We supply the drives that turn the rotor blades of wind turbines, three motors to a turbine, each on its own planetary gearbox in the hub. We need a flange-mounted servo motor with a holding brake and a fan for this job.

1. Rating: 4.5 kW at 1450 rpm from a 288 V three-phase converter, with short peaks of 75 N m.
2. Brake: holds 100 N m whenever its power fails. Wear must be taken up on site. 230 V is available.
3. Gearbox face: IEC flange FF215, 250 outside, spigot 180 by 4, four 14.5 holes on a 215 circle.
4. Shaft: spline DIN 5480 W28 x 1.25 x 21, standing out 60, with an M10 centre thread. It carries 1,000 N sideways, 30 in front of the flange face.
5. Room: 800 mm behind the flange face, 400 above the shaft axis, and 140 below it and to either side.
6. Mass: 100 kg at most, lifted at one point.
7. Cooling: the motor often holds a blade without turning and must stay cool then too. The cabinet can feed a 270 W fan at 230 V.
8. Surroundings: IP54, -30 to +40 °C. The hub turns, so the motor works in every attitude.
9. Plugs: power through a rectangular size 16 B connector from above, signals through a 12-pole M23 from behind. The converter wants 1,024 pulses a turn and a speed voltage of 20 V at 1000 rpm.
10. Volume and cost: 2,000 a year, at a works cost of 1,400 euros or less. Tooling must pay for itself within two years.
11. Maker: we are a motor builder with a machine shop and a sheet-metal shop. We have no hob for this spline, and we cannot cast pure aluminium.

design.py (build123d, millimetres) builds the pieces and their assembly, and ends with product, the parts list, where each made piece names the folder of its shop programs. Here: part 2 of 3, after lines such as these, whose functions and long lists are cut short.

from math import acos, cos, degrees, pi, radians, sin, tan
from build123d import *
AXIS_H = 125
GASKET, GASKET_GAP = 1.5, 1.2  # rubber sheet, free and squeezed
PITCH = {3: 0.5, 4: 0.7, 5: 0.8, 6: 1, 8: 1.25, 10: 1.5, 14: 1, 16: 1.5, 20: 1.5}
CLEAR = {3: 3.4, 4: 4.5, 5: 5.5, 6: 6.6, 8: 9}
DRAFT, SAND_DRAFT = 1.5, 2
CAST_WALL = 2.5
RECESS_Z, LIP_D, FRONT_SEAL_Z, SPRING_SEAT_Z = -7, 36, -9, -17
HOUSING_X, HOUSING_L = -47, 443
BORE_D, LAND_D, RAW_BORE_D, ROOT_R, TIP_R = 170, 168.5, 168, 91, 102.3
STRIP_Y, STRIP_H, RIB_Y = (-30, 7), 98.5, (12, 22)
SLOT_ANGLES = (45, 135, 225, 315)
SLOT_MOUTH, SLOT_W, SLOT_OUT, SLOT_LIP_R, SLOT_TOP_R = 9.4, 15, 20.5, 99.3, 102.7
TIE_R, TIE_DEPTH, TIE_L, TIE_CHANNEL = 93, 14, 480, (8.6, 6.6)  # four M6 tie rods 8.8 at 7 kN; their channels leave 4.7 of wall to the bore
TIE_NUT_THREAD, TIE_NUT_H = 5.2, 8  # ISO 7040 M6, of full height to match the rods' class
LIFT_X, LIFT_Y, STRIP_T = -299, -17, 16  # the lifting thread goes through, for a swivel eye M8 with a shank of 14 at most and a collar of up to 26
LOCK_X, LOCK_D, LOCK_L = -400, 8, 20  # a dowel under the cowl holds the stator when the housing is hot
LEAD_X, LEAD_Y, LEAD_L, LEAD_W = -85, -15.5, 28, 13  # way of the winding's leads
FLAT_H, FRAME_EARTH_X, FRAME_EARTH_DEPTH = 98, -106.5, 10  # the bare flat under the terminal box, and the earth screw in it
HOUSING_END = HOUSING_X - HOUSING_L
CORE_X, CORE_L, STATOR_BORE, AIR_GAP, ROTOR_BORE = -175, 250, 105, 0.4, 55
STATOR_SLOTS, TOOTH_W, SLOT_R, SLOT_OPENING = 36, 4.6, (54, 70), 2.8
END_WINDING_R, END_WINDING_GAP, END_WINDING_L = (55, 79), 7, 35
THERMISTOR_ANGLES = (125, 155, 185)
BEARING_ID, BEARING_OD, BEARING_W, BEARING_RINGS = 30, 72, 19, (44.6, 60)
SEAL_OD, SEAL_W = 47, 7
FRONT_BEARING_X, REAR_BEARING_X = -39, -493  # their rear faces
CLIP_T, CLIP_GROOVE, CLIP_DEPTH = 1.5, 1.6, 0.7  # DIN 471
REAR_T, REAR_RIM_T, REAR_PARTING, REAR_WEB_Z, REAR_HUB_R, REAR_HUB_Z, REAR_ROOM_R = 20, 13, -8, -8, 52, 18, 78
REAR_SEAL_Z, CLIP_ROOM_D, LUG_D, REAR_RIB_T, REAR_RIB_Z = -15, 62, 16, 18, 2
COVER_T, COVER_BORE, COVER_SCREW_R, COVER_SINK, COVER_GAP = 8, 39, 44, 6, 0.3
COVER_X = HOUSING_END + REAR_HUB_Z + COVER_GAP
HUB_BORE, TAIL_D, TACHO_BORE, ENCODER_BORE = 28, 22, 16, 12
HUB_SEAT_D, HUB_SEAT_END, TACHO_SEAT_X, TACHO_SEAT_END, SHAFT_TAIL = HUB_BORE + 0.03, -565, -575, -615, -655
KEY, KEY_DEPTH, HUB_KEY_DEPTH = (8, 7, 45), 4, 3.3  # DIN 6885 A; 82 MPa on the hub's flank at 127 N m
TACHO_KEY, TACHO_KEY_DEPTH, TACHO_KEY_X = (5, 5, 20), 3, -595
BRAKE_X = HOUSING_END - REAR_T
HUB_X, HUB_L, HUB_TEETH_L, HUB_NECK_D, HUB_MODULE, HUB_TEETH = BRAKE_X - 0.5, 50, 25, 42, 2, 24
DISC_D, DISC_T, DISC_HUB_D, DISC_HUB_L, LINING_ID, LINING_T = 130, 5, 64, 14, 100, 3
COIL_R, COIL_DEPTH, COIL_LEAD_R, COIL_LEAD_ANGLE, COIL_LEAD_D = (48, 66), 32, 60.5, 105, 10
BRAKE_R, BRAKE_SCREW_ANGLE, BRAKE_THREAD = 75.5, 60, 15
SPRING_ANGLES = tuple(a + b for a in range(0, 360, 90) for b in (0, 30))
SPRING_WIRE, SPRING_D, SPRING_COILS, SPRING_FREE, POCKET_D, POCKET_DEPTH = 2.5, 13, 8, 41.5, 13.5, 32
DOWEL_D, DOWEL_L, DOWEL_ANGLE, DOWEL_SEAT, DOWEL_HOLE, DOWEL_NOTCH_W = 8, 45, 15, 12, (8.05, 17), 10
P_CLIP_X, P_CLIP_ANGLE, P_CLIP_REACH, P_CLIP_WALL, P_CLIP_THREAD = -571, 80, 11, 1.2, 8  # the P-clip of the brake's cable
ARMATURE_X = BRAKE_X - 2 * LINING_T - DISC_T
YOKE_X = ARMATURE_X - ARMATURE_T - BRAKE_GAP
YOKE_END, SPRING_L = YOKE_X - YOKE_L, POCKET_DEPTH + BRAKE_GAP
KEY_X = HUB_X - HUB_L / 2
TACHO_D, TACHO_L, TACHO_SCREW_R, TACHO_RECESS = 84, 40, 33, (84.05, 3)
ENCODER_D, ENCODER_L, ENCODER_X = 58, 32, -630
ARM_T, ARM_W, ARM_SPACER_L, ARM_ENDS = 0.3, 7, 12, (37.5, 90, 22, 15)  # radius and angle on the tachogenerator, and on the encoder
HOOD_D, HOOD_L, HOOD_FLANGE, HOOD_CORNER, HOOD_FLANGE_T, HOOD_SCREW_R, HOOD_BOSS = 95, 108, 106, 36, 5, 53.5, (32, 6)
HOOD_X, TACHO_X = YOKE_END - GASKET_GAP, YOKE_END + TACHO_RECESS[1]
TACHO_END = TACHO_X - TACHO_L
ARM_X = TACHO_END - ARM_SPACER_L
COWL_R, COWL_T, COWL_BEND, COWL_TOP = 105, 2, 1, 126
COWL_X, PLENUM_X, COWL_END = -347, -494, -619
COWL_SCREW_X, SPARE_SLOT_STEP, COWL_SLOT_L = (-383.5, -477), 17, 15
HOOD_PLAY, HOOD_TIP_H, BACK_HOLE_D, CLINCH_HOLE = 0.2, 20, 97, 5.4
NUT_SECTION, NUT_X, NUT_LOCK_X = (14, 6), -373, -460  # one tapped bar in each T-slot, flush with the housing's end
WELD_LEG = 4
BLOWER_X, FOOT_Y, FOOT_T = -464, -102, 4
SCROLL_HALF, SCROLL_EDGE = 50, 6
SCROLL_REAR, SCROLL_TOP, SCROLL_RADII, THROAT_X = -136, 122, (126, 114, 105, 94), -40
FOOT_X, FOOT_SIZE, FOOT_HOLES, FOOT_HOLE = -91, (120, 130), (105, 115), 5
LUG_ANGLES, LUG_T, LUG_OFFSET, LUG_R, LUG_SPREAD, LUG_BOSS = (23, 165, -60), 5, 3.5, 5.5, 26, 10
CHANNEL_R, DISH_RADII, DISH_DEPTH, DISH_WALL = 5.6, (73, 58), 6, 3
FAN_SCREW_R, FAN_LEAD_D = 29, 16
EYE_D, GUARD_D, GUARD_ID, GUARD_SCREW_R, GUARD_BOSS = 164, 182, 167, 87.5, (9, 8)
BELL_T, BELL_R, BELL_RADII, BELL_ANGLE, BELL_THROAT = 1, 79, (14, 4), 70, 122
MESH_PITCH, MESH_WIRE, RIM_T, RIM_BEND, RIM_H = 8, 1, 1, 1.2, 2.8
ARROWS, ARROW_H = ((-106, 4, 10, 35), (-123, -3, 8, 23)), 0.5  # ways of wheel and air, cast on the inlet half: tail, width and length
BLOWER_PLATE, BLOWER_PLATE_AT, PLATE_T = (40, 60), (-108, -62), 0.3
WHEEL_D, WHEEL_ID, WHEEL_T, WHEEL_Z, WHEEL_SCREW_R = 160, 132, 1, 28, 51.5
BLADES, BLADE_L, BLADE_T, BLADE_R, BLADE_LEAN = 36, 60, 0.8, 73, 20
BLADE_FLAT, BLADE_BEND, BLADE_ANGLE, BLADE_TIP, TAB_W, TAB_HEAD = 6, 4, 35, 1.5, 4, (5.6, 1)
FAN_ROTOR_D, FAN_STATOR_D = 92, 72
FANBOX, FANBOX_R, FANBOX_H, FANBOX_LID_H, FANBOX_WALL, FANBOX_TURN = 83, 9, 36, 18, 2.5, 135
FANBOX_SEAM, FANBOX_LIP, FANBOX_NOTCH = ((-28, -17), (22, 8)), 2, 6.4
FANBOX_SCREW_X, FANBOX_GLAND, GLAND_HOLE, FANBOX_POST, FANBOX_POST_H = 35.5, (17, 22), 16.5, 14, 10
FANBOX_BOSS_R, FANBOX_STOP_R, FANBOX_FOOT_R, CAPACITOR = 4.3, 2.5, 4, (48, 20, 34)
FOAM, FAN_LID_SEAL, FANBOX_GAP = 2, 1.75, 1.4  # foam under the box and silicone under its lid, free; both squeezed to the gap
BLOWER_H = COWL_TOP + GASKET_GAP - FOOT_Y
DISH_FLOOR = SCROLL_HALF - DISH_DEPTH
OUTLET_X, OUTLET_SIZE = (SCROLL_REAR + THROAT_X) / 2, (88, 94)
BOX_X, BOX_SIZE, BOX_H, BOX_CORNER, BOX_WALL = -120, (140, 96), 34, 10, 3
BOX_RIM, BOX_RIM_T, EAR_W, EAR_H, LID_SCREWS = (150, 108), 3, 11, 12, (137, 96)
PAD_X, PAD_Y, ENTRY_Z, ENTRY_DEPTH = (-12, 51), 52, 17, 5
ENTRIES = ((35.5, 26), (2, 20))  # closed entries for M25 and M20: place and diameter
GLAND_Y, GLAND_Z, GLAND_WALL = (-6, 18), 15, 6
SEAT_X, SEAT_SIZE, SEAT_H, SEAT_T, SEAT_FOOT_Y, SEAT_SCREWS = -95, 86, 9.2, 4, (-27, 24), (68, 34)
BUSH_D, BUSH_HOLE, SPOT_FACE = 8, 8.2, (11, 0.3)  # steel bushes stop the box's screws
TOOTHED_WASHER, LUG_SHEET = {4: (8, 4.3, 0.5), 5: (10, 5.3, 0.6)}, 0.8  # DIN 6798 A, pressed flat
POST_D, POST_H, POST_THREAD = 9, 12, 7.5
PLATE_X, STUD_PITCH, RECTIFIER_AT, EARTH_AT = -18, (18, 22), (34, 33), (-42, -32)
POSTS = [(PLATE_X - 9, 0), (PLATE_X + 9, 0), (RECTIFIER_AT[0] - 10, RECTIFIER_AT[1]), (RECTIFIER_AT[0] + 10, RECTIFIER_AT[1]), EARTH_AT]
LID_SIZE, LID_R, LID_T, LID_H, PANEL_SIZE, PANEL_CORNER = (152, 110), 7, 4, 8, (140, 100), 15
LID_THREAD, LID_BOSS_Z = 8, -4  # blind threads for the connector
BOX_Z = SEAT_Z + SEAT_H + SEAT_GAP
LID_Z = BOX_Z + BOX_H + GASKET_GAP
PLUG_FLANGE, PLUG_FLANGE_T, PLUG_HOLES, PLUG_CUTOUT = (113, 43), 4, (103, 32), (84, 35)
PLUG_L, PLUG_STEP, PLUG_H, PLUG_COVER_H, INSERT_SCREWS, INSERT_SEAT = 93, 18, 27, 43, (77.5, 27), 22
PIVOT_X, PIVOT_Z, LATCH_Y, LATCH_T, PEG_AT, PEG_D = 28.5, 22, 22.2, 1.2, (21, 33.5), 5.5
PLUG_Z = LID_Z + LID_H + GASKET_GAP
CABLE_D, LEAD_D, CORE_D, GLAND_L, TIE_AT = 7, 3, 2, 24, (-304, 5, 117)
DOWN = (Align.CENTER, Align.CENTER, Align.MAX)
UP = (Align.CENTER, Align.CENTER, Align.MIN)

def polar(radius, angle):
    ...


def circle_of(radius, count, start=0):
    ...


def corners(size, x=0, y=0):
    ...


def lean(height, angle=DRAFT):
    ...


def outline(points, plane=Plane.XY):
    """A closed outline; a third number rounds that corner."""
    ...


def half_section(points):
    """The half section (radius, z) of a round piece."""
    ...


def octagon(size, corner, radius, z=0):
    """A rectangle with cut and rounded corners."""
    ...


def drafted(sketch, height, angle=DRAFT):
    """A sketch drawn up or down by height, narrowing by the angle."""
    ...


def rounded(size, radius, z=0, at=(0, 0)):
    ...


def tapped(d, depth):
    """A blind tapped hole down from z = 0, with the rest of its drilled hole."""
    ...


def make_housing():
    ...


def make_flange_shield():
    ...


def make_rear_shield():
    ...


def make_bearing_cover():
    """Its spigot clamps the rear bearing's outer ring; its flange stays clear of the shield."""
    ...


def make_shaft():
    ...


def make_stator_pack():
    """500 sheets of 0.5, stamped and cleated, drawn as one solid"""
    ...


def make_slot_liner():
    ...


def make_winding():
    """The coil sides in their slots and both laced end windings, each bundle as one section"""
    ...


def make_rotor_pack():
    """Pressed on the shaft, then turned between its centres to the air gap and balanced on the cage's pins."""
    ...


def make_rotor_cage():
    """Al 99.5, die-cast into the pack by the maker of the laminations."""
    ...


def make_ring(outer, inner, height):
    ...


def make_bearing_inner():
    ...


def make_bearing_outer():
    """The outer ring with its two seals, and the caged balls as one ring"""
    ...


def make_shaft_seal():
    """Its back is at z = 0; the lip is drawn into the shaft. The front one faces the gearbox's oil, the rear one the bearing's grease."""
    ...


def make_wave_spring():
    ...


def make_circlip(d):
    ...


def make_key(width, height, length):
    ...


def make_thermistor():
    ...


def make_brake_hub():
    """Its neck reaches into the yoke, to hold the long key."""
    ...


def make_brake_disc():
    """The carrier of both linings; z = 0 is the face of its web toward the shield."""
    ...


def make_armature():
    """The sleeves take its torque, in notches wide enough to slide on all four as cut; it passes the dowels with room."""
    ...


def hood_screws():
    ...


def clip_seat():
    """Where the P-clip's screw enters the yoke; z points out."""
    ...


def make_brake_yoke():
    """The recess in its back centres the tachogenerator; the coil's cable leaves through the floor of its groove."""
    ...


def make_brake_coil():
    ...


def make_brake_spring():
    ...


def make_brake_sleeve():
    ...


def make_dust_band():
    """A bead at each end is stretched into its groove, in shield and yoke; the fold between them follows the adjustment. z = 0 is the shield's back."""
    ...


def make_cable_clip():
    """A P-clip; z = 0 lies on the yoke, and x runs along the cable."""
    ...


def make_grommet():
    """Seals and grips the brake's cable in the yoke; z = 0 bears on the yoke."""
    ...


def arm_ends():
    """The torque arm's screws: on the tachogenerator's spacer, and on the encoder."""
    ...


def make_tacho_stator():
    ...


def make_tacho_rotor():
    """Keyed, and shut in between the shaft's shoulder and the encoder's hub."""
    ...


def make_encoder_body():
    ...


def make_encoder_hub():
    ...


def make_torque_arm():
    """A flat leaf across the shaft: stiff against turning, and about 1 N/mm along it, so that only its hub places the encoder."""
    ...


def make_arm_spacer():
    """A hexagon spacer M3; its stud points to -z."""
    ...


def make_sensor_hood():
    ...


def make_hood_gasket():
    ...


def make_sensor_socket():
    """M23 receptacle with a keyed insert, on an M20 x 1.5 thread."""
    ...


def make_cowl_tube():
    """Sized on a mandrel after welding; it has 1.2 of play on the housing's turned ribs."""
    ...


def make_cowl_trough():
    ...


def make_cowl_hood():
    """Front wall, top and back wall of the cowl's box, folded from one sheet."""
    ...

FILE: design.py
def make_weld_bead():
    """The fillet between the tube and the front wall of the box, which is left as welded."""
    with BuildPart() as bead:
        with BuildSketch(Plane.XZ):
            with BuildLine():
                Polyline((COWL_R, WELD_LEG), (COWL_R, 0), (COWL_R + WELD_LEG, 0))
                SagittaArc((COWL_R, WELD_LEG), (COWL_R + WELD_LEG, 0), 0.4)
            make_face()
        revolve(axis=Axis.Z)
        with Locations((0, HOOD_TIP_H + 2)):
            Box(2 * COWL_R, COWL_TOP, WELD_LEG, align=(Align.CENTER, Align.MIN, Align.MIN), mode=Mode.INTERSECT)
    return bead.part


def slot_nut_threads():
    """Size and place of the threads, from the bar's front end."""
    return [(6, NUT_X - x) for x in COWL_SCREW_X] + [(5, NUT_X - NUT_LOCK_X)]


def make_slot_nut():
    """A bar for both screws of a T-slot. z = 0 bears under the lips; a set screw on the slot's floor keeps it there with the cowl off."""
    with BuildPart() as nut:
        Box(NUT_X - HOUSING_END, *NUT_SECTION, align=(Align.MIN, Align.CENTER, Align.MAX))
        for d, x in slot_nut_threads():
            with Locations((x, 0)):
                Hole(d / 2)
    return nut.part


# ---------------------------------------------------------------- blower

def scroll_centres():
    """Centres of the four arcs of the spiral: rear top, front top, front bottom, throat."""
    a, b, c, d = SCROLL_RADII
    x, y = SCROLL_REAR + a, SCROLL_TOP - b
    return [(x, SCROLL_TOP - a), (x, y), (x + b - c, y), (x + b - c, y - c + d)]


def scroll_outline(inset=0, z=0):
    """The spiral and its outlet, which runs on past the foot."""
    centres, radii = scroll_centres(), [r - inset for r in SCROLL_RADII]
    throat, rear, bottom = THROAT_X - inset, SCROLL_REAR + inset, FOOT_Y - 20
    last = degrees(acos((centres[3][0] - throat) / radii[3]))
    tongue = (throat, centres[3][1] - radii[3] * sin(radians(last)))
    with BuildSketch(Plane.XY.offset(z)) as spiral:
        with BuildLine():
            Polyline((rear, centres[0][1]), (rear, bottom), (throat, bottom), tongue)
            for centre, radius, start, size in zip(centres, radii, (90, 0, -90, last - 180), (90, 90, 90, 90 - last)):
                CenterArc(centre, radius, start, size)
        make_face()
        fillet(spiral.vertices().sort_by_distance((*tongue, 0))[0], 2 + inset)
    return spiral.sketch


def scroll_lugs():
    """Place of each screw that joins the halves, with x pointing away from the wall."""
    places = []
    for angle in LUG_ANGLES:
        k = 0 if angle > 90 else 1 if angle > 0 else 2
        places.append(Pos(scroll_centres()[k]) * Rot(Z=angle) * Pos(SCROLL_RADII[k] + LUG_OFFSET, 0))
    return places


def scroll_body(side, inset=0):
    """One half as a solid (side 1: the motor's), or with an inset the room in it."""
    with BuildPart() as body:
        add(drafted(scroll_outline(inset), side * (SCROLL_HALF - inset)))
        rim = body.faces().sort_by(Axis.Z)[-1 if side > 0 else 0].edges().sort_by(Axis.Y)[1:]
        fillet(rim, SCROLL_EDGE - inset)
        if side > 0:
            deeper = inset and DISH_WALL
            revolve(half_section([(0, DISH_FLOOR - deeper), (DISH_RADII[1] + deeper / 4, DISH_FLOOR - deeper, 8), (DISH_RADII[0] + deeper / 4, SCROLL_HALF - inset),
                                  (DISH_RADII[0] + deeper / 4, SCROLL_HALF + 1), (0, SCROLL_HALF + 1)]), Axis.Z, mode=Mode.SUBTRACT)
            with Locations(*scroll_lugs()):  # channels in the wall for the screwdriver
                Cone(CHANNEL_R + inset, CHANNEL_R + inset + 1.5, SCROLL_HALF + 1, align=UP, mode=Mode.SUBTRACT)
    return body.part


def scroll_foot(side):
    reach = FOOT_SIZE[1] / 2
    with BuildPart() as foot:
        add(drafted(outline(corners((FOOT_SIZE[0] + 2, 20), FOOT_X, FOOT_Y + FOOT_T + 0.2 + lean(reach, 1) - 10)), side * reach, 1))
        fillet(foot.faces().sort_by(Axis.Z)[-1 if side > 0 else 0].edges().filter_by(Axis.Y), 5)
        with Locations(*[place * Pos(0, -side * 7, FOOT_T) for place in foot_holes(side)]):  # level seats for the washers
            Box(18, 24.4, 2, align=UP, mode=Mode.SUBTRACT)
    return foot.part


def scroll_arrow(x, y, width, length):
    """It points down."""
    half = [(width / 4, 0), (width / 4, width - length), (width / 2, width - length)]
    return outline([(x + a, y + b) for a, b in [*half, (0, -length), *[(-a, b) for a, b in reversed(half)]][::-1]], Plane.XY.offset(-SCROLL_HALF))


def scroll_casting(side, stock=0):
    """A half as cast; stock stands under its foot, as a wedge that gives it draft."""
    lug = outline([(-LUG_OFFSET - 4.5, -LUG_SPREAD), (LUG_R + 1, 0, LUG_R + 2), (-LUG_OFFSET - 4.5, LUG_SPREAD)])
    with BuildPart() as half:
        add(scroll_body(side))
        with Locations(*scroll_lugs()):
            add(drafted(lug, side * LUG_T, 3))
            if side < 0:
                Cone(4.3, 4.7, LUG_BOSS, align=DOWN)
        add(scroll_foot(side))
        add(scroll_body(side, CAST_WALL), mode=Mode.SUBTRACT)
        split(bisect_by=Plane(origin=(0, FOOT_Y - stock, 0), z_dir=(0, FOOT_SIZE[1], -1.5 * side * stock)))
        if side < 0:
            with Locations(*[(x, y, -SCROLL_HALF + 1) for x, y in circle_of(GUARD_SCREW_R, 4)]):
                Cone(GUARD_BOSS[0] / 2 + 0.5, GUARD_BOSS[0] / 2, GUARD_BOSS[1] - 1, align=UP)
            with Locations((0, 0, -SCROLL_HALF)):
                Cone(EYE_D / 2 + 0.3, EYE_D / 2, CAST_WALL, align=UP, mode=Mode.SUBTRACT)
            for arrow in ARROWS:
                add(drafted(scroll_arrow(*arrow), -ARROW_H, 15))
    return half.part


def foot_holes(side):
    return [Pos(x, FOOT_Y, z) * Rot(X=-90) for x, z in corners(FOOT_HOLES, FOOT_X) if z * side > 0]


def fan_screws():
    """Four screws hold the blower's motor; two more go through the floor of the connection box."""
    return circle_of(FAN_SCREW_R, 4), circle_of(FAN_SCREW_R, 2, FANBOX_TURN + 90)


def make_scroll_motor_half():
    with BuildPart() as half:
        add(scroll_casting(1))
        Hole(FAN_LEAD_D / 2)
        with Locations(*fan_screws()[0], *fan_screws()[1]):
            Hole(CLEAR[4] / 2)
        with Locations(*scroll_lugs()):
            Cylinder(CLEAR[4] / 2, LUG_T, align=UP, mode=Mode.SUBTRACT)
        with Locations(*foot_holes(1)):
            Cylinder(FOOT_HOLE / 2, 2 * FOOT_T, align=UP, mode=Mode.SUBTRACT)
    return half.part


def make_scroll_inlet_half():
    with BuildPart() as half:
        add(scroll_casting(-1))
        with Locations(*[(x, y, -SCROLL_HALF) for x, y in circle_of(GUARD_SCREW_R, 4)]):
            Cylinder(4 / 2, GUARD_BOSS[1], align=UP, mode=Mode.SUBTRACT)
        with Locations(*scroll_lugs()):
            Cylinder(4 / 2, LUG_BOSS, align=DOWN, mode=Mode.SUBTRACT)
        with Locations(*foot_holes(-1)):
            Cylinder(FOOT_HOLE / 2, 2 * FOOT_T, align=UP, mode=Mode.SUBTRACT)
    return half.part


def make_blower_gasket():
    with BuildPart() as gasket:
        with BuildSketch():
            with Locations((FOOT_X, 0)):
                RectangleRounded(*FOOT_SIZE, 5)
            with Locations((OUTLET_X, 0)):
                RectangleRounded(*OUTLET_SIZE, 4, mode=Mode.SUBTRACT)
            with Locations(*corners(FOOT_HOLES, FOOT_X)):
                Circle(FOOT_HOLE / 2, mode=Mode.SUBTRACT)
        extrude(amount=GASKET / 2, both=True)
    return gasket.part


def bell_line(offset):
    """One face of the inlet ring as (radius, z): rim, a point on each arc and its end, throat."""
    mouth, lip = BELL_RADII[0] - offset, BELL_RADII[1] + offset
    first = [(BELL_R - mouth * sin(radians(a)), BELL_RADII[0] - mouth * cos(radians(a))) for a in (0, BELL_ANGLE / 2, BELL_ANGLE)]
    x, z = first[-1][0] - lip * sin(radians(BELL_ANGLE)), first[-1][1] - lip * cos(radians(BELL_ANGLE))
    second = [(x + lip * sin(radians(a)), z + lip * cos(radians(a))) for a in (BELL_ANGLE / 2, 0)]
    return [(GUARD_D / 2, offset), *first, *second, (BELL_THROAT / 2, z + lip)]


def make_inlet_ring():
    with BuildPart() as ring:
        with BuildSketch(Plane.XZ):
            with BuildLine():
                faces = bell_line(0), bell_line(BELL_T)
                for p in faces:
                    Line(p[0], p[1])
                    ThreePointArc(*p[1:4])
                    ThreePointArc(*p[3:6])
                    Line(p[5], p[6])
                for k in (0, -1):
                    Line(faces[0][k], faces[1][k])
            make_face()
        revolve(axis=Axis.Z)
        with PolarLocations(GUARD_SCREW_R, 4):
            Hole(CLEAR[4] / 2)
    return ring.part


def make_inlet_mesh():
    """Welded wire mesh, its wires drawn square and in one plane, and its edge under the rim solid"""
    count, gap, opening = int(GUARD_D / MESH_PITCH / 2), MESH_PITCH - MESH_WIRE, Face(Wire.make_circle(GUARD_ID / 2 + 1))
    cells = [Face(Wire.make_polygon(corners((gap, gap), i * MESH_PITCH, j * MESH_PITCH))) & opening for i in range(-count, count + 1) for j in range(-count, count + 1)]
    holes = [cell.wire() for cell in cells if cell and cell.area > 2] + [Pos(p) * Wire.make_circle(CLEAR[4] / 2) for p in circle_of(GUARD_SCREW_R, 4)]
    with BuildPart() as mesh:
        extrude(Face(Wire.make_circle(GUARD_D / 2), holes), MESH_WIRE, clean=False)
    return mesh.part


def make_mesh_rim():
    """Its edge is turned down over the mesh's cut wires."""
    inside, outside = GUARD_D / 2 + RIM_BEND, GUARD_D / 2 + RIM_BEND + RIM_T
    with BuildPart() as rim:
        revolve(half_section([(GUARD_ID / 2, 0), (outside, 0, RIM_BEND + RIM_T), (outside, RIM_H), (inside, RIM_H), (inside, RIM_T, RIM_BEND), (GUARD_ID / 2, RIM_T)]), Axis.Z)
        with PolarLocations(GUARD_SCREW_R, 4):
            Hole(CLEAR[4] / 2)
    return rim.part


def make_plate(size):
    """A rating plate, without its print."""
    with BuildPart() as plate:
        extrude(rounded(size, 1.5), PLATE_T)
    return plate.part


def blade_places():
    return [Rot(Z=360 * k / BLADES) * Pos(BLADE_R, 0) * Rot(Z=BLADE_LEAN) for k in range(BLADES)]


def make_wheel_plate(bore, screws=()):
    with BuildPart() as plate:
        with BuildSketch():
            Circle(WHEEL_D / 2)
            Circle(bore / 2, mode=Mode.SUBTRACT)
            with Locations(*blade_places()):
                Rectangle(TAB_W + 0.2, BLADE_T + 0.2, mode=Mode.SUBTRACT)
            for place in screws:
                with Locations(place):
                    Circle(CLEAR[4] / 2, mode=Mode.SUBTRACT)
        extrude(amount=WHEEL_T)
    return plate.part


def make_wheel_disc():
    """The finished wheel is balanced on the motor's rotor."""
    return make_wheel_plate(FAN_ROTOR_D + 0.2, circle_of(WHEEL_SCREW_R, 4))


def make_wheel_ring():
    return make_wheel_plate(WHEEL_ID)


def make_blade(staked=True):
    """A forward-curved blade; the tab at each end is staked over in its plate."""
    sides = []
    for y, radius in ((BLADE_T / 2, BLADE_BEND), (-BLADE_T / 2, BLADE_BEND + BLADE_T)):
        corner = BLADE_FLAT / 2 + lean(radius, BLADE_ANGLE / 2)
        tip = polar(lean(radius, BLADE_ANGLE / 2) + BLADE_TIP, BLADE_ANGLE)
        sides.append([(-corner - tip[0], y + tip[1]), (-corner, y, radius), (corner, y, radius), (corner + tip[0], y + tip[1])])
    proud = 0 if staked else TAB_HEAD[0] * TAB_HEAD[1] / TAB_W
    with BuildPart() as blade:
        extrude(outline(sides[1] + sides[0][::-1]), BLADE_L / 2, both=True)
        Box(TAB_W, BLADE_T, BLADE_L + 2 * (WHEEL_T + proud))
        if staked:
            with Locations(*[(0, 0, way * (BLADE_L / 2 + WHEEL_T + TAB_HEAD[1] / 2)) for way in (1, -1)]):
                Box(TAB_HEAD[0], BLADE_T, TAB_HEAD[1])
    return blade.part


def make_fan_stator():
    """The fixed part of the external-rotor motor; z = 0 bears on the scroll."""
    with BuildPart() as stator:
        Cylinder(FAN_STATOR_D / 2, 54, align=DOWN)
        with Locations((0, 0, -8)):
            Cylinder(4.55, 46, align=DOWN, mode=Mode.SUBTRACT)
        with Locations(*fan_screws()[0], *fan_screws()[1]):
            Cylinder(4 / 2, 10, align=DOWN, mode=Mode.SUBTRACT)
    return stator.part


def make_fan_rotor():
    """The outer rotor with its shaft; z = 0 is the face that carries the wheel."""
    cup, bore = FAN_ROTOR_D / 2, FAN_STATOR_D / 2 + 0.4
    with BuildPart() as rotor:
        revolve(half_section([(0, 2), (4.5, 2), (4.5, -43), (bore, -43), (bore, 6), (56, 6), (56, 0), (cup, 0), (cup, -42, 4), (30, -53, 6), (0, -53)]), Axis.Z)
        with PolarLocations(WHEEL_SCREW_R, 4):
            Cylinder(4 / 2, 6, align=UP, mode=Mode.SUBTRACT)
        with Locations(*[(x, y, -53) for x, y in circle_of(19, 6)]):
            Cylinder(5, 4, align=UP, mode=Mode.SUBTRACT)
    return rotor.part


def fan_box_side(way, past=0):
    """All on the lid's side (1) or the box's side (-1) of their stepped seam, from a little past it."""
    (low_x, low), (high_x, high) = FANBOX_SEAM
    seam = [(x, z + way * past) for x, z in ((-FANBOX, low), (low_x, low), (high_x, high), (FANBOX, high))]
    with BuildPart() as side:
        extrude(outline(seam + [(FANBOX, way * FANBOX), (-FANBOX, way * FANBOX)], Plane.XZ), FANBOX, both=True)
    return side.part


def fan_box_body(way, inset=0):
    """Lid (1) or box (-1) as a solid that runs past the seam, or with an inset the room in it."""
    start, end = (FANBOX_SEAM[0][1] - 1, FANBOX_LID_H - inset) if way > 0 else (FANBOX_SEAM[1][1] + 1, inset - FANBOX_H)
    with BuildPart() as body:
        add(drafted(rounded((FANBOX - 2 * inset,) * 2, FANBOX_R - inset, start), end - start))
        fillet(body.faces().sort_by(Axis.Z)[-1 if way > 0 else 0].edges(), 3.5 - inset)
    return body.part


def fan_box_shell(way):
    """The outside of lid or box, with the lip along the seam."""
    with BuildPart() as shell:
        extrude(rounded((FANBOX + 2,) * 2, FANBOX_R + 1), FANBOX_H, both=True)
        add(fan_box_side(way, FANBOX_LIP), mode=Mode.SUBTRACT)
        add(fan_box_body(way))
        add(fan_box_side(way), mode=Mode.INTERSECT)
    return shell.part


def fan_box_screws():
    """The lid's two screws, on the seam."""
    return [(way * FANBOX_SCREW_X, 0, z) for way, (_, z) in zip((-1, 1), FANBOX_SEAM)]


def fan_box_gland():
    """Where the gland bears on the wall; z points out."""
    z = FANBOX_GLAND[1] - FANBOX_H
    return Pos(FANBOX / 2 - lean(FANBOX_SEAM[1][1] + 1 - z), FANBOX_GLAND[0], z) * Rot(Y=90 + DRAFT)


def fan_box_holes(screw_radius, z=0):
    """Ways for the motor's lead, the heads of its screws and the box's own screws."""
    with BuildSketch(Plane.XY.offset(z)) as holes:
        Circle(FAN_LEAD_D / 2)
        with PolarLocations(FAN_SCREW_R, 4, 45):
            Circle(4.5)
        with PolarLocations(FAN_SCREW_R, 2, 90):
            Circle(screw_radius)
    return holes.sketch


def fan_box_moulding():
    floor = FANBOX_WALL - FANBOX_H
    with BuildPart() as box:
        add(fan_box_shell(-1))
        add(fan_box_body(-1, FANBOX_WALL), mode=Mode.SUBTRACT)
        for x, y, z in fan_box_screws():
            with Locations((x, y, z)):
                Cone(FANBOX_BOSS_R + 0.4, FANBOX_BOSS_R, z + FANBOX_H - 2, align=DOWN)
                Cone(1.1, 1.2, 12, align=DOWN, mode=Mode.SUBTRACT)
            with Locations((x, y, -FANBOX_H)):  # cored out from below
                Cone(2.4, 1.8, z + FANBOX_H - 14, align=UP, mode=Mode.SUBTRACT)
        with Locations(*[(0, way * FANBOX_POST, floor) for way in (1, -1)]):
            Cone(3.2, 3, FANBOX_POST_H - FANBOX_WALL, align=UP)
        with Locations(*[(0, way * FANBOX_POST, FANBOX_POST_H - FANBOX_H) for way in (1, -1)]):
            Cone(1.1, 1.2, 8.5, align=DOWN, mode=Mode.SUBTRACT)
        with Locations(*[(0, way * FAN_SCREW_R, -FANBOX_H) for way in (1, -1)]):  # feet that the screws clamp, through the gasket
            Cylinder(FANBOX_FOOT_R, FANBOX_GAP, align=DOWN)
        extrude(fan_box_holes(CLEAR[4] / 2, floor), -FANBOX_WALL - FANBOX_GAP, mode=Mode.SUBTRACT)
    return box.part


def make_fan_box_gasket():
    with BuildPart() as gasket:
        with BuildSketch():
            RectangleRounded(FANBOX - 9, FANBOX - 9, FANBOX_R - 4)
            add(fan_box_holes(FANBOX_FOOT_R), mode=Mode.SUBTRACT)
        extrude(amount=FOAM / 2, both=True)
    return gasket.part


def make_fan_lid_gasket():
    """A frame that follows the stepped seam, with an eye round each screw."""
    with BuildPart() as gasket:
        with BuildSketch():
            RectangleRounded(FANBOX, FANBOX, FANBOX_R)
            RectangleRounded(FANBOX - 2 * FANBOX_WALL, FANBOX - 2 * FANBOX_WALL, FANBOX_R - FANBOX_WALL, mode=Mode.SUBTRACT)
            with Locations(*[screw[:2] for screw in fan_box_screws()]):
                Circle(FANBOX_BOSS_R + 0.2)
                Circle(FANBOX_STOP_R, mode=Mode.SUBTRACT)
        extrude(amount=FANBOX_H, both=True)
        for way in (1, -1):
            add(fan_box_side(way, FAN_LID_SEAL / 2), mode=Mode.SUBTRACT)
    return gasket.part


def make_fan_box():
    with BuildPart() as box:
        add(fan_box_moulding())
        with Locations(fan_box_gland()):
            Cylinder(GLAND_HOLE / 2, 2 * FANBOX_WALL + 1, mode=Mode.SUBTRACT)
    return box.part


def fan_lid_notch(screw, width, floor):
    """The notch for a screw, open to the side; its width and its floor are given at the seam."""
    x, y, z = screw
    with BuildSketch(Plane.XY.offset(FANBOX_LID_H)) as notch:
        with Locations((x + (5 if x > 0 else -5), y)):
            SlotCenterToCenter(10, width + 2 * lean(FANBOX_LID_H - z, 1))
    return drafted(notch.sketch, z + floor - FANBOX_LID_H, 1)


def fan_lid_room():
    with BuildPart() as room:
        add(fan_box_body(1, FANBOX_WALL))
        for screw in fan_box_screws():
            add(fan_lid_notch(screw, FANBOX_NOTCH + 2 * FANBOX_WALL, -2), mode=Mode.SUBTRACT)
    return room.part


def make_fan_box_lid():
    with BuildPart() as lid:
        add(fan_box_shell(1))
        add(fan_lid_room(), mode=Mode.SUBTRACT)
        for screw in fan_box_screws():
            add(fan_lid_notch(screw, FANBOX_NOTCH, 3), mode=Mode.SUBTRACT)
        with Locations(*fan_box_screws()):
            Cylinder(FANBOX_STOP_R, FANBOX_GAP, align=DOWN)  # stops that the screws clamp, through the gasket
            Cylinder(3.2 / 2, 6, mode=Mode.SUBTRACT)
    return lid.part


def make_capacitor():
    with BuildPart() as capacitor:
        with Locations((0, -3.5 - CAPACITOR[1] / 2, 0)):
            Box(*CAPACITOR, align=UP)
        fillet(capacitor.edges().filter_by(Axis.Z), 2)
        with Locations((0, -1, 0)):
            Box(8, 9, 2, align=UP)
        Hole(3.2 / 2)
    return capacitor.part


def make_terminal_strip():
    with BuildPart() as strip:
        Box(30, 12, 14, align=UP)
        with Locations((0, 0, 14)):
            CounterBoreHole(3.2 / 2, 3.2, 12)
            with Locations(*[(x, 0) for x in (-12, -6.5, 6.5, 12)]):
                Hole(1.8, 3)
    return strip.part


def make_gland():
    """M16 x 1.5 cable gland; the thread points to -z."""
    with BuildPart() as gland:
        revolve(half_section([(0, -8), (8, -8), (8, 6), (9.3, 6), (9.3, GLAND_L, 4), (0, GLAND_L)]), Axis.Z)
        for z, height in ((0, 4), (7, 12)):
            with BuildSketch(Plane.XY.offset(z)):
                RegularPolygon(9.5, 6, major_radius=False, rotation=30)
            extrude(amount=height)
        Hole(CABLE_D / 2)
    return gland.part


# ---------------------------------------------------------------- terminal box and connector

def seat_way():
    """The way of the leads, which runs on over the frame's earth screw; about the middle of the seat."""
    front, rear = LEAD_X + LEAD_L / 2, FRAME_EARTH_X - LEAD_W / 2 - 1
    with BuildSketch() as way:
        with Locations(((front + rear) / 2 - SEAT_X, LEAD_Y)):
            SlotOverall(front - rear, LEAD_W)
    return way.sketch


def seat_holes(screw_hole=BUSH_HOLE):
    with BuildSketch() as holes:
        add(seat_way())
        with Locations(*corners(SEAT_SCREWS)):
            Circle(screw_hole / 2)
    return holes.sketch


def make_box_seat():
    with BuildPart() as seat:
        with BuildSketch(Plane.XY.offset(SEAT_H)):
            RectangleRounded(SEAT_SIZE, SEAT_SIZE, 5)
        extrude(amount=-SEAT_T)
        with Locations((0, sum(SEAT_FOOT_Y) / 2)):
            Box(SEAT_SIZE, SEAT_FOOT_Y[1] - SEAT_FOOT_Y[0], SEAT_H - SEAT_T, align=UP)
        extrude(seat_holes(), SEAT_H, mode=Mode.SUBTRACT)
    return seat.part


def make_seat_gasket():
    with BuildPart() as gasket:
        with BuildSketch():
            with Locations((0, sum(SEAT_FOOT_Y) / 2)):
                RectangleRounded(SEAT_SIZE, SEAT_FOOT_Y[1] - SEAT_FOOT_Y[0], 3)
            add(seat_holes(), mode=Mode.SUBTRACT)
        extrude(amount=FOAM / 2, both=True)
    return gasket.part


def box_mouth(z=0):
    return octagon([s - 2 * BOX_WALL for s in BOX_SIZE], BOX_CORNER - 1.5, 3, z)


def box_room():
    with BuildPart() as room:
        add(drafted(box_mouth(BOX_H), BOX_WALL - BOX_H, 2))
        fillet(room.faces().sort_by(Axis.Z)[0].edges(), 1.5)
    return room.part


def box_entry(d):
    """The recess of a closed entry, down from z = 0, with the disc that is knocked out."""
    with BuildPart() as entry:
        revolve(half_section([(0, 1), (d / 2, 1), (d / 2, 0), (d / 2 - 0.6, -ENTRY_DEPTH), (d / 2 - 2.6, -ENTRY_DEPTH), (d / 2 - 3.2, 1 - ENTRY_DEPTH), (0, 1 - ENTRY_DEPTH)]), Axis.Z)
    return entry.part


def entry_places(way):
    return [(d, Pos(x, way * (PAD_Y - 0.4), ENTRY_Z) * Rot(X=-90 * way)) for x, d in ENTRIES]


def box_glands():
    """Where the glands bear on the back wall; z points out."""
    return [Pos(-BOX_SIZE[0] / 2 + lean(BOX_H - GLAND_Z), y, GLAND_Z) * Rot(Y=-90 - DRAFT) for y in GLAND_Y]


def terminal_box_casting():
    rim = BOX_H - BOX_RIM_T
    with BuildPart() as box:
        add(drafted(outline(corners((PAD_X[1] - PAD_X[0] + 1, 2 * PAD_Y), sum(PAD_X) / 2), Plane.XY.offset(rim)), 1.5 - rim))  # the pads of the entries
        fillet(box.edges().filter_by(Axis.Y).group_by(Axis.Z)[0].sort_by(Axis.X)[-1], 15)
        add(drafted(octagon(BOX_SIZE, BOX_CORNER, 4, BOX_H), -BOX_H))
        add(drafted(rounded(BOX_RIM, LID_R - 1, BOX_H), -BOX_RIM_T, 3))
        with BuildSketch(Plane.XY.offset(rim), mode=Mode.PRIVATE) as ear:
            with Locations((-2.5, 0)):
                SlotCenterToCenter(5, EAR_W)
        with Locations(*[Pos(p) * Rot(Z=45 + 90 * k) for k, p in enumerate(corners(LID_SCREWS))]):
            add(drafted(ear.sketch, BOX_RIM_T - EAR_H, 2))
        add(box_room(), mode=Mode.SUBTRACT)
        pad = rounded((GLAND_WALL - 1, GLAND_Y[1] - GLAND_Y[0] + 26), 2, BOX_WALL, (-BOX_SIZE[0] / 2 + GLAND_WALL / 2 + 1.5, sum(GLAND_Y) / 2))
        add(drafted(pad, GLAND_Z + 9, 2))  # metal for the glands' threads
        with Locations(*[(x, y, BOX_WALL) for x, y in POSTS]):
            Cone(POST_D / 2 + 0.5, POST_D / 2, POST_H - BOX_WALL, align=UP)
        for d, place in entry_places(1) + entry_places(-1):
            with Locations(place):
                add(box_entry(d), mode=Mode.SUBTRACT)
        extrude(Pos(SEAT_X - BOX_X, 0) * seat_holes(CLEAR[5]), BOX_WALL, mode=Mode.SUBTRACT)
    return box.part


def make_terminal_box():
    with BuildPart() as box:
        add(terminal_box_casting())
        with Locations(*corners(LID_SCREWS)):
            Hole(5 / 2)
        with Locations(*[(x, y, POST_H) for x, y in POSTS]):
            add(tapped(4, POST_THREAD), mode=Mode.SUBTRACT)
        with Locations(*[(x, y, BOX_WALL) for x, y in corners(SEAT_SCREWS, SEAT_X - BOX_X)]):  # bare seats for the toothed washers
            Cylinder(SPOT_FACE[0] / 2, SPOT_FACE[1], align=DOWN, mode=Mode.SUBTRACT)
        with Locations(*box_glands()):
            Cylinder(16 / 2, 2 * GLAND_WALL + 4, mode=Mode.SUBTRACT)
    return box.part


def make_lid_gasket():
    with BuildPart() as gasket:
        with BuildSketch():
            RectangleRounded(*BOX_RIM, LID_R - 1)
            add(box_mouth(), mode=Mode.SUBTRACT)
            with Locations(*corners(LID_SCREWS)):
                Circle(CLEAR[5] / 2, mode=Mode.SUBTRACT)
        extrude(amount=GASKET / 2, both=True)
    return gasket.part


def lid_openings():
    with BuildSketch() as openings:
        RectangleRounded(*PLUG_CUTOUT, 3.5)
        with Locations(*corners(LID_SCREWS)):
            Circle(CLEAR[5] / 2)
    return openings.sketch


def lid_recess():
    with BuildPart() as recess:
        add(drafted(octagon([s - 2 * BOX_WALL for s in BOX_SIZE], PANEL_CORNER - 2, 3), LID_H - CAST_WALL, 10))
        fillet(recess.faces().sort_by(Axis.Z)[-1].edges(), 1.5)
    return recess.part


def box_lid_casting():
    with BuildPart() as lid:
        with BuildSketch():
            RectangleRounded(*LID_SIZE, LID_R)
        extrude(amount=LID_T, taper=3)
        fillet(lid.faces().sort_by(Axis.Z)[-1].edges(), 1.5)
        extrude(octagon(PANEL_SIZE, PANEL_CORNER, 4, LID_T), LID_H - LID_T, taper=10)
        fillet(lid.faces().sort_by(Axis.Z)[-1].edges(), 1.5)
        add(lid_recess(), mode=Mode.SUBTRACT)
        with Locations(*[(x, y, LID_H - CAST_WALL) for x, y in corners(PLUG_HOLES)]):
            Cone(POST_D / 2 - 0.5, POST_D / 2, LID_H - CAST_WALL - LID_BOSS_Z, align=DOWN)
        extrude(lid_openings(), LID_H, mode=Mode.SUBTRACT)
    return lid.part


def make_box_lid():
    with BuildPart() as lid:
        add(box_lid_casting())
        with Locations(*[(x, y, LID_H) for x, y in corners(PLUG_HOLES)]):
            add(tapped(4, LID_THREAD), mode=Mode.SUBTRACT)
    return lid.part


def studs():
    """U1, V1, W1, then the star point's three."""
    return [(k * STUD_PITCH[0], way * STUD_PITCH[1] / 2) for way in (-1, 1) for k in (-1, 0, 1)]


def make_terminal_plate():
    with BuildPart() as plate:
        with BuildSketch():
            RectangleRounded(54, 34, 4)
        extrude(amount=8)
        with Locations((0, STUD_PITCH[1] / 2, 8)):  # star link
            Box(2 * STUD_PITCH[0] + 9, 9, 1, align=UP)
        with BuildSketch(Plane.XY.offset(8)):
            with Locations(*studs()):
                RegularPolygon(3.5, 6, major_radius=False)
        extrude(amount=7)
        with Locations(*[(x, y, 8) for x, y in studs()]):
            Cylinder(2, 11, align=UP)
        with Locations(*[(x - PLATE_X, y, 8) for x, y in POSTS[:2]]):
            CounterBoreHole(CLEAR[4] / 2, 4.3, 4)
    return plate.part


def make_rectifier():
    with BuildPart() as rectifier:
        Box(36, 17, 16, align=UP)
        fillet(rectifier.edges().filter_by(Axis.Z), 1.5)
        with Locations(*[(x - RECTIFIER_AT[0], 0, 16) for x, _ in POSTS[2:4]]):
            CounterBoreHole(CLEAR[4] / 2, 4.3, 12)
    return rectifier.part

def make_earth_lug(d):
    """A ring terminal for a screw of size d, its barrel bent upright beside the head."""
    reach = d + 3
    with BuildPart() as lug:
        with BuildSketch():
            Circle(d)
            Rectangle(reach, d - 1, align=(Align.MIN, Align.CENTER))
            Circle(d / 2 + 0.15, mode=Mode.SUBTRACT)
        extrude(amount=LUG_SHEET)
        with Locations((reach, 0)):
            Cylinder(d / 2, 2 * d, align=UP)
    return lug.part


def make_connector_gasket():
    with BuildPart() as gasket:
        with BuildSketch():
            RectangleRounded(*PLUG_FLANGE, 4)
            RectangleRounded(*PLUG_CUTOUT, 3.5, mode=Mode.SUBTRACT)
            with Locations(*corners(PLUG_HOLES)):
                Circle(CLEAR[4] / 2, mode=Mode.SUBTRACT)
        extrude(amount=GASKET / 2, both=True)
    return gasket.part


def make_connector_base():
    width = PLUG_FLANGE[1]
    with BuildPart() as base:
        for size, radius, height in ((PLUG_FLANGE, 4, PLUG_FLANGE_T), ((PLUG_L, width), 4, PLUG_STEP), ((PLUG_L - 3, width - 4.4), 3, PLUG_H)):
            with BuildSketch():
                RectangleRounded(*size, radius)
            extrude(amount=height)
        with BuildSketch(Plane.XZ):  # pivot posts
            with Locations(*[(way * PIVOT_X, PIVOT_Z - 3) for way in (1, -1)]):
                SlotCenterToCenter(6, 10, rotation=90)
        extrude(amount=LATCH_Y - 0.1, both=True)
        with BuildSketch():
            RectangleRounded(*PLUG_CUTOUT, 1)
        extrude(amount=PLUG_H, mode=Mode.SUBTRACT)
        with Locations(*[(way * (INSERT_SCREWS[0] / 2 + 0.5), 0, INSERT_SEAT) for way in (1, -1)]):
            Box(6.5, PLUG_CUTOUT[1], 9, align=DOWN)
        with Locations(*[(x, y, INSERT_SEAT) for x, y in corners(INSERT_SCREWS)]):
            Cylinder(3 / 2, 9, align=DOWN, mode=Mode.SUBTRACT)
        with Locations(*corners(PLUG_HOLES)):
            Hole(CLEAR[4] / 2)
        with Locations(*[Pos(x, y, PIVOT_Z) * Rot(X=90) for x, y in corners((2 * PIVOT_X, 2 * LATCH_Y))]):
            Cylinder(4 / 2, 8, mode=Mode.SUBTRACT)
    return base.part


def make_connector_insert():
    """z = 0 is the underside of its ears."""
    with BuildPart() as insert:
        Box(INSERT_SCREWS[0] + 5.5, 34, 2, align=UP)
        with Locations((0, 0, -18)):
            Box(71, 34, 35, align=UP)
        with Locations((0, 0, 4)):
            Box(67, 30, 13, align=UP, mode=Mode.SUBTRACT)
            with Locations(*[(-25, y) for y in (-9, 0, 9)]):
                Cylinder(2, 11, align=UP)
            with Locations((6, 0)):
                with GridLocations(8, 12, 6, 2):
                    Cylinder(1.25, 10, align=UP)
        with Locations(*corners(INSERT_SCREWS)):
            Hole(CLEAR[3] / 2)
    return insert.part


def make_connector_cover():
    length, width = PLUG_L + 2, PLUG_FLANGE[1]
    with BuildPart() as cover:
        with BuildSketch(Plane.XY.offset(PLUG_STEP)):
            RectangleRounded(length, width, 5)
        extrude(amount=PLUG_COVER_H - PLUG_STEP)
        fillet(cover.faces().sort_by(Axis.Z)[-1].edges(), 3)
        with BuildSketch(Plane.XZ):
            with Locations(*[(way * PEG_AT[0], PEG_AT[1]) for way in (1, -1)]):
                Circle(PEG_D / 2)
        extrude(amount=width / 2 + 5, both=True)
        with BuildSketch(Plane.XZ):  # collars at the pegs' roots
            with Locations(*[(way * PEG_AT[0], PEG_AT[1]) for way in (1, -1)]):
                Circle(PEG_D / 2 + 2)
        extrude(amount=LATCH_Y - 0.1, both=True)
        with Locations((0, 0, PEG_AT[1] - 4.5)):  # a bead between the pegs, and the eye for a cord
            Box(2 * PEG_AT[0] - 8, width + 3, 2.5)
            with Locations((0, width / 2 + 3, 0)):
                Box(10, 6, 2.5)
                Hole(1.5)
        with BuildSketch(Plane.XY.offset(PLUG_STEP)):
            RectangleRounded(PLUG_L - 2.6, width - 4, 3)
        extrude(amount=PLUG_COVER_H - PLUG_STEP - 2, mode=Mode.SUBTRACT)
        with BuildSketch(Plane.XZ):
            with Locations(*[(way * PIVOT_X, PIVOT_Z - 5) for way in (1, -1)]):
                SlotCenterToCenter(10, 10.6, rotation=90)
            with Locations(*[(way * (PIVOT_X + PLUG_L / 4), PLUG_STEP) for way in (1, -1)]):
                Rectangle(PLUG_L / 2, 12)
        extrude(amount=width, both=True, mode=Mode.SUBTRACT)
    return cover.part


def make_latch():
    """About its pivot, shut; x points to the handle. The hooks lie over the cover's pegs."""
    peg, top = PEG_AT[0] - PIVOT_X + PEG_D / 2, PEG_AT[1] - PIVOT_Z + PEG_D / 2
    grip = 21
    side = [(-7, -7, 6.5), (7, -7, 6.5), (7, 5, 3), (grip - 5, 9), (grip + 2, 9), (grip + 2, 21), (13, 19, 6), (1, 25, 6), (-11, 23, 2), (-11, top, 1), (peg, top, PEG_D / 2), (peg, 6), (-7, 3)]
    with BuildPart() as latch:
        with BuildSketch(Plane.XY.offset(-10)):
            with Locations((grip - 25, 0)):
                RectangleRounded(50 + 2 * LATCH_T, 2 * (LATCH_Y + LATCH_T), 3 + LATCH_T)
                RectangleRounded(50, 2 * LATCH_Y, 3, mode=Mode.SUBTRACT)
        extrude(amount=40)
        extrude(outline(side, Plane.XZ), 30, both=True, mode=Mode.INTERSECT)
        extrude(outline([(grip + 0.5, 19.3), (grip + 6, 21.3), (grip + 5.6, 22.5), (grip + 0.5, 20.6)], Plane.XZ), LATCH_Y - 3, both=True)
        with Locations(Rot(X=90)):
            Hole(4.98 / 2)  # tight on its pins, so that it stays where it is put
    return latch.part


def make_latch_pin():
    """z = 0 bears on the pivot post; the head holds the latch on its shoulder, and its drop points to +x."""
    head = LATCH_T + 0.15
    with BuildPart() as pin:
        revolve(half_section([(0, -3.8), (1.7, -3.8), (2.01, -3.4), (2.01, 0), (2.5, 0), (2.5, head), (7, head), (7, head + 2, 1), (4, head + 2), (4, head + 6, 1), (0, head + 6)]), Axis.Z)
        extrude(outline([(-5.5, -6.8, 5.4), (11, -3.2, 3.9), (11, 3.2, 3.9), (-5.5, 6.8, 5.4)], Plane.XY.offset(head + 2)), 1.5)
    return pin.part


def make_thread_plug():
    with BuildPart() as plug:
        revolve(half_section([(0, -7), (3.6, -7), (4.02, -6), (4.02, 0), (7, 0), (7, 2.5, 1.5), (3, 4), (0, 4)]), Axis.Z)
        extrude(outline([(-4, 2), (4, 2), (3.5, 10, 1.5), (-3.5, 10, 1.5)], Plane.YZ), 1.2, both=True)  # the tab to pull it by
    return plug.part


def make_shaft_cap():
    with BuildPart() as cap:
        revolve(half_section([(0, 0), (22, 0), (22, 2.5, 1), (16.5, 2.5, 1.5), (15.5, 72, 6), (0, 72)]), Axis.Z)
        for x, height in ((14, 58), (-12.5, 52)):  # the bulges for a key
            with Locations((x, 0, 0)):
                add(revolve(half_section([(0, 0), (5, 0), (5, height, 4.5), (0, height)]), Axis.Z, mode=Mode.PRIVATE))
        revolve(half_section([(0, 0), (14.5, 0), (14, 70.5, 4.5), (0, 70.5)]), Axis.Z, mode=Mode.SUBTRACT)
    return cap.part


def make_cable_tie():
    with BuildPart() as tie:
        with BuildSketch():
            SlotCenterToCenter(CABLE_D, CABLE_D + 2)
            with Locations((CABLE_D + 2.5, 0)):
                Rectangle(4, 5)
            SlotCenterToCenter(CABLE_D, CABLE_D, mode=Mode.SUBTRACT)
        extrude(amount=1.8, both=True)
    return tie.part


# ---------------------------------------------------------------- fasteners

def make_cap_screw(d, length):
    head, key = {3: (5.5, 2.5), 4: (7, 3), 5: (8.5, 4), 6: (10, 5), 8: (13, 6)}[d]
    with BuildPart() as screw:
        Cylinder(head / 2, d, align=UP)
        chamfer(screw.edges().sort_by(Axis.Z)[-1], d / 10)
        Cylinder(d / 2, length, align=DOWN)
        with BuildSketch(Plane.XY.offset(d)):
            RegularPolygon(key / 2, 6, major_radius=False)
        extrude(amount=-0.55 * d, mode=Mode.SUBTRACT)
    return screw.part


def make_pan_screw(d, length):
    head, height = {2.9: (5.5, 2.4), 3: (5.6, 2.4), 4: (8, 3.1), 5: (9.5, 3.7)}[d]
    with BuildPart() as screw:
        Cylinder(head / 2, height, align=UP)
        fillet(screw.edges().sort_by(Axis.Z)[-1], height / 2)
        Cylinder(d / 2, length, align=DOWN)
        with Locations(Pos(Z=height), Pos(Z=height) * Rot(Z=90)):
            Box(d, d / 5, height / 2, align=DOWN, mode=Mode.SUBTRACT)
    return screw.part


def make_rod(d, length):
    with BuildPart() as rod:
        Cylinder(d / 2, length, align=DOWN)
    return rod.part


def make_nut(d, flats, height):
    with BuildPart() as nut:
        with BuildSketch():
            RegularPolygon(flats / 2, 6, major_radius=False)
            Circle(d / 2, mode=Mode.SUBTRACT)
        extrude(amount=height)
    return nut.part


def make_lock_nut():
    """M6, with its nylon ring."""
    with BuildPart() as nut:
        add(make_nut(6, 10, TIE_NUT_THREAD))
        revolve(half_section([(3, TIE_NUT_THREAD), (4.7, TIE_NUT_THREAD), (4.7, TIE_NUT_H, 0.8), (3, TIE_NUT_H)]), Axis.Z)
    return nut.part


def make_dowel(d, length):
    with BuildPart() as dowel:
        Cylinder(d / 2 + 0.01, length, align=UP)
        chamfer(dowel.edges().filter_by(GeomType.CIRCLE), 0.8)
    return dowel.part


def make_clinch_nut():
    with BuildPart() as nut:
        revolve(half_section([(2, -0.9), (CLINCH_HOLE / 2, -0.9), (CLINCH_HOLE / 2, 0), (3.95, 0), (3.95, 2), (2, 2)]), Axis.Z)
    return nut.part


# ---------------------------------------------------------------- places

def on_axis(x):
    """A frame on the shaft: z along it toward the spline, y up."""
    return Plane(origin=(x, 0, AXIS_H), x_dir=(0, 1, 0), z_dir=(1, 0, 0)).location


def on_top(x, height, y=0):
    return Pos(x, y, AXIS_H + height)


def on_blower(z):
    return Plane(origin=(BLOWER_X, -z, AXIS_H + BLOWER_H), x_dir=(1, 0, 0), z_dir=(0, -1, 0)).location


def radial(x, angle, radius):
    """A frame whose z points away from the shaft."""
    return on_axis(x) * Rot(Z=angle) * Pos(radius, 0) * Rot(Y=90)


def spot(frame, x, y, z):
    return (frame * Pos(x, y, z)).position


def outward(frame):
    return list(spot(frame, 0, 0, 1) - frame.position)


def wire(d, finish, *way):
    """A lead along straight runs, bent at each corner with a radius of a little over three diameters."""
    way = [Vector(p) for p in way]
    runs = [(b - a).normalized() for a, b in zip(way, way[1:])]
    through = [(way[0], runs[0])]
    for corner, before, after in zip(way[1:], runs, runs[1:]):
        back = lean(3.2 * d, before.get_angle(after) / 2)
        through += [(corner - before * back, before), (corner + after * back, after)]
    through.append((way[-1], runs[-1]))
    return cable(d, finish, *through)


def cable(d, finish, *through):
    return {"d": d, "finish": finish, "through": [["frame", list(Vector(p)), list(Vector(way).normalized())] for p, way in through]}


def numbered(name, count, first=1):
    return [f"{name}-{k}" for k in range(first, first + count)]


def thread(d, start, end, male=False):
    return {"male": male, "d": d, "pitch": PITCH[d], "from": list(start), "to": list(end)}


if __name__ == "__main__":
    FLIP = Rot(X=180)
    box, lid, plug = on_top(BOX_X, BOX_Z), on_top(BOX_X, LID_Z), on_top(BOX_X, PLUG_Z)
    fan_box = on_blower(DISH_FLOOR + FANBOX_GAP + FANBOX_H) * Rot(Z=FANBOX_TURN)
    guard = -SCROLL_HALF - BELL_T
    cowl_screws = [(x, a) for x in COWL_SCREW_X for a in SLOT_ANGLES]
    foot_screws = corners(FOOT_HOLES, BLOWER_X + FOOT_X)
    brake_screws, tie_rods = circle_of(BRAKE_R, 4, BRAKE_SCREW_ANGLE), circle_of(TIE_R, 4)
    slots = [on_axis(CORE_X) * Rot(Z=360 * k / STATOR_SLOTS) for k in range(STATOR_SLOTS)]
    winding_face, winding_r = CORE_X + END_WINDING_GAP + END_WINDING_L, sum(END_WINDING_R) / 2
    bearings, box_screws = (FRONT_BEARING_X, REAR_BEARING_X), corners(SEAT_SCREWS, SEAT_X)
    coil_exit, clip = on_axis(YOKE_END) * Pos(polar(COIL_LEAD_R, COIL_LEAD_ANGLE)) * FLIP, on_axis(YOKE_X) * clip_seat()
    frame_earth, box_earth = on_top(FRAME_EARTH_X, FLAT_H, LEAD_Y), box * Pos(*EARTH_AT, POST_H) * Rot(Z=180)
    washer_4, washer_5 = make_ring(*TOOTHED_WASHER[4]), make_ring(*TOOTHED_WASHER[5])
    lift_4, lift_5, box_floor = TOOTHED_WASHER[4][2], TOOTHED_WASHER[5][2], BOX_Z + BOX_WALL - SPOT_FACE[1]

    inner_ring, outer_ring, seal, liner, blade = make_bearing_inner(), make_bearing_outer(), make_shaft_seal(), make_slot_liner(), make_blade()
    lining, spring, sleeve, slot_nut, gland = make_ring(DISC_D, LINING_ID, LINING_T), make_brake_spring(), make_brake_sleeve(), make_slot_nut(), make_gland()
    seat_gasket, latch, latch_pin, thermistor, clinch_nut = make_seat_gasket(), make_latch(), make_latch_pin(), make_thermistor(), make_clinch_nut()

    assembly = Compound(children=[
        on_axis(HOUSING_X) * make_housing(),  # Housing-1
        on_axis(0) * make_flange_shield(),  # Flange shield-1
        on_axis(HOUSING_END) * make_rear_shield(),  # Rear shield-1
        *[on_axis(HOUSING_X + TIE_DEPTH - 2) * Pos(p) * make_rod(6, TIE_L) for p in tie_rods],  # Tie rod
        *[on_axis(HOUSING_END - REAR_RIM_T) * Pos(p) * FLIP * make_ring(12, 6.4, 1.6) for p in tie_rods],  # Tie washer
        *[on_axis(HOUSING_END - REAR_RIM_T - 1.6) * Rot(Z=a) * Pos(TIE_R, 0) * Rot(Z=30) * FLIP * make_lock_nut() for a in range(0, 360, 90)],  # Tie nut
        on_axis(CORE_X) * make_stator_pack(),  # Stator pack-1
        on_top(LOCK_X, STRIP_H - LOCK_L, LIFT_Y) * make_dowel(LOCK_D, LOCK_L),  # Stator dowel-1
        *[place * liner for place in slots],  # Slot liner
        on_axis(CORE_X) * make_winding(),  # Winding-1
        *[on_axis(winding_face) * Rot(Z=a) * Pos(winding_r, 0) * thermistor for a in THERMISTOR_ANGLES],  # Thermistor
        on_axis(0) * make_shaft(),  # Shaft-1
        on_axis(CORE_X) * make_rotor_pack(),  # Rotor pack-1
        on_axis(CORE_X) * make_rotor_cage(),  # Rotor cage-1
        *[on_axis(x) * inner_ring for x in bearings],  # Bearing inner ring
        *[on_axis(x) * outer_ring for x in bearings],  # Bearing outer ring
        on_axis(FRONT_BEARING_X + BEARING_W) * make_wave_spring(),  # Wave spring-1
        on_axis(FRONT_SEAL_Z - SEAL_W) * seal,  # Shaft seal-1
        on_axis(HOUSING_END + REAR_SEAL_Z) * seal,  # Shaft seal-2
        on_axis(REAR_BEARING_X - CLIP_T) * make_circlip(BEARING_ID),  # Bearing circlip-1
        on_axis(COVER_X) * make_bearing_cover(),  # Bearing cover-1
        *[on_axis(BRAKE_X + COVER_SINK) * Pos(p) * FLIP * make_cap_screw(5, 40) for p in circle_of(COVER_SCREW_R, 3, 90)],  # Cover screw
        radial(KEY_X, 0, HUB_BORE / 2 - KEY_DEPTH) * make_key(*KEY),  # Key-1
        on_axis(HUB_X) * make_brake_hub(),  # Brake hub-1
        on_axis(HUB_X - HUB_L - CLIP_T) * make_circlip(HUB_BORE),  # Hub circlip-1
        on_axis(BRAKE_X - LINING_T) * make_brake_disc(),  # Brake disc-1
        *[on_axis(x) * lining for x in (BRAKE_X - LINING_T, ARMATURE_X)],  # Brake lining
        on_axis(ARMATURE_X) * make_armature(),  # Armature-1
        on_axis(YOKE_X) * make_brake_yoke(),  # Brake yoke-1
        on_axis(YOKE_X - COIL_DEPTH) * make_brake_coil(),  # Brake coil-1
        *[on_axis(YOKE_X - POCKET_DEPTH) * Pos(polar(BRAKE_R, a)) * spring for a in SPRING_ANGLES],  # Brake spring
        *[on_axis(BRAKE_X) * Rot(Z=a) * Pos(BRAKE_R, 0) * Rot(Z=30) * sleeve for a in range(BRAKE_SCREW_ANGLE, 360, 90)],  # Brake sleeve
        *[on_axis(BRAKE_X + DOWEL_SEAT - DOWEL_L) * Pos(p) * make_dowel(DOWEL_D, DOWEL_L) for p in circle_of(BRAKE_R, 2, DOWEL_ANGLE)],  # Brake dowel
        *[on_axis(YOKE_END) * Pos(p) * FLIP * make_cap_screw(8, 80) for p in brake_screws],  # Brake screw
        coil_exit * make_grommet(),  # Grommet-1
        clip * make_cable_clip(),  # Cable clip-1
        clip * Pos(Z=2 * P_CLIP_WALL) * make_pan_screw(4, 8),  # Clip screw-1
        on_axis(BRAKE_X) * make_dust_band(),  # Dust band-1
        on_axis(TACHO_X) * make_tacho_stator(),  # Tacho stator-1
        on_axis(TACHO_SEAT_END) * make_tacho_rotor(),  # Tacho rotor-1
        radial(TACHO_KEY_X, 0, TACHO_BORE / 2 - TACHO_KEY_DEPTH) * make_key(*TACHO_KEY),  # Tacho key-1
        *[on_axis(TACHO_END) * Pos(p) * FLIP * make_cap_screw(4, 50) for p in circle_of(TACHO_SCREW_R, 2)],  # Tacho screw
        on_axis(ENCODER_X) * make_encoder_body(),  # Encoder body-1
        on_axis(ENCODER_X) * make_encoder_hub(),  # Encoder hub-1
        radial(ENCODER_X + 4, -90, ENCODER_BORE / 2 - 0.01 + 5) * make_rod(4, 5),  # Set screw-1
        on_axis(TACHO_END) * Pos(arm_ends()[0]) * FLIP * make_arm_spacer(),  # Arm spacer-1
        on_axis(ARM_X) * make_torque_arm(),  # Torque arm-1
        on_axis(ARM_X) * Pos(arm_ends()[1]) * make_cap_screw(3, 6),  # Arm screw-1
        on_axis(ARM_X - ARM_T) * Pos(arm_ends()[0]) * FLIP * make_cap_screw(3, 6),  # Arm screw-2
        on_axis(YOKE_END - GASKET_GAP / 2) * make_hood_gasket(),  # Hood gasket-1
        on_axis(HOOD_X) * make_sensor_hood(),  # Sensor hood-1
        *[on_axis(HOOD_X - HOOD_FLANGE_T) * Pos(p) * FLIP * make_cap_screw(5, 16) for p in hood_screws()],  # Hood screw
        on_axis(HOOD_X - HOOD_L) * FLIP * make_sensor_socket(),  # Sensor socket-1
        on_axis(COWL_X) * make_cowl_tube(),  # Cowl tube-1
        on_axis(PLENUM_X) * make_cowl_trough(),  # Cowl trough-1
        on_axis(PLENUM_X) * make_cowl_hood(),  # Cowl hood-1
        on_axis(PLENUM_X) * make_weld_bead(),  # Weld bead-1
        *[on_top(x, COWL_TOP - COWL_T, y) * FLIP * clinch_nut for x, y in foot_screws],  # Clinch nut
        *[radial(NUT_X, a, SLOT_LIP_R) * slot_nut for a in SLOT_ANGLES],  # Slot nut
        *[radial(NUT_LOCK_X, a, ROOT_R + 8) * make_rod(5, 8) for a in SLOT_ANGLES],  # Slot screw
        *[radial(x, a, COWL_R) * make_ring(12, 6.4, 1.6) for x, a in cowl_screws],  # Cowl washer
        *[radial(x, a, COWL_R + 1.6) * make_cap_screw(6, 14) for x, a in cowl_screws],  # Cowl screw
        on_top(BLOWER_X, COWL_TOP + GASKET_GAP / 2) * make_blower_gasket(),  # Blower gasket-1
        on_blower(0) * make_scroll_motor_half(),  # Scroll motor half-1
        on_blower(0) * make_scroll_inlet_half(),  # Scroll inlet half-1
        on_blower(SCROLL_HALF) * Pos(BLOWER_PLATE_AT) * make_plate(BLOWER_PLATE),  # Blower plate-1
        *[on_blower(LUG_T) * place * make_pan_screw(4, 12) for place in scroll_lugs()],  # Scroll screw
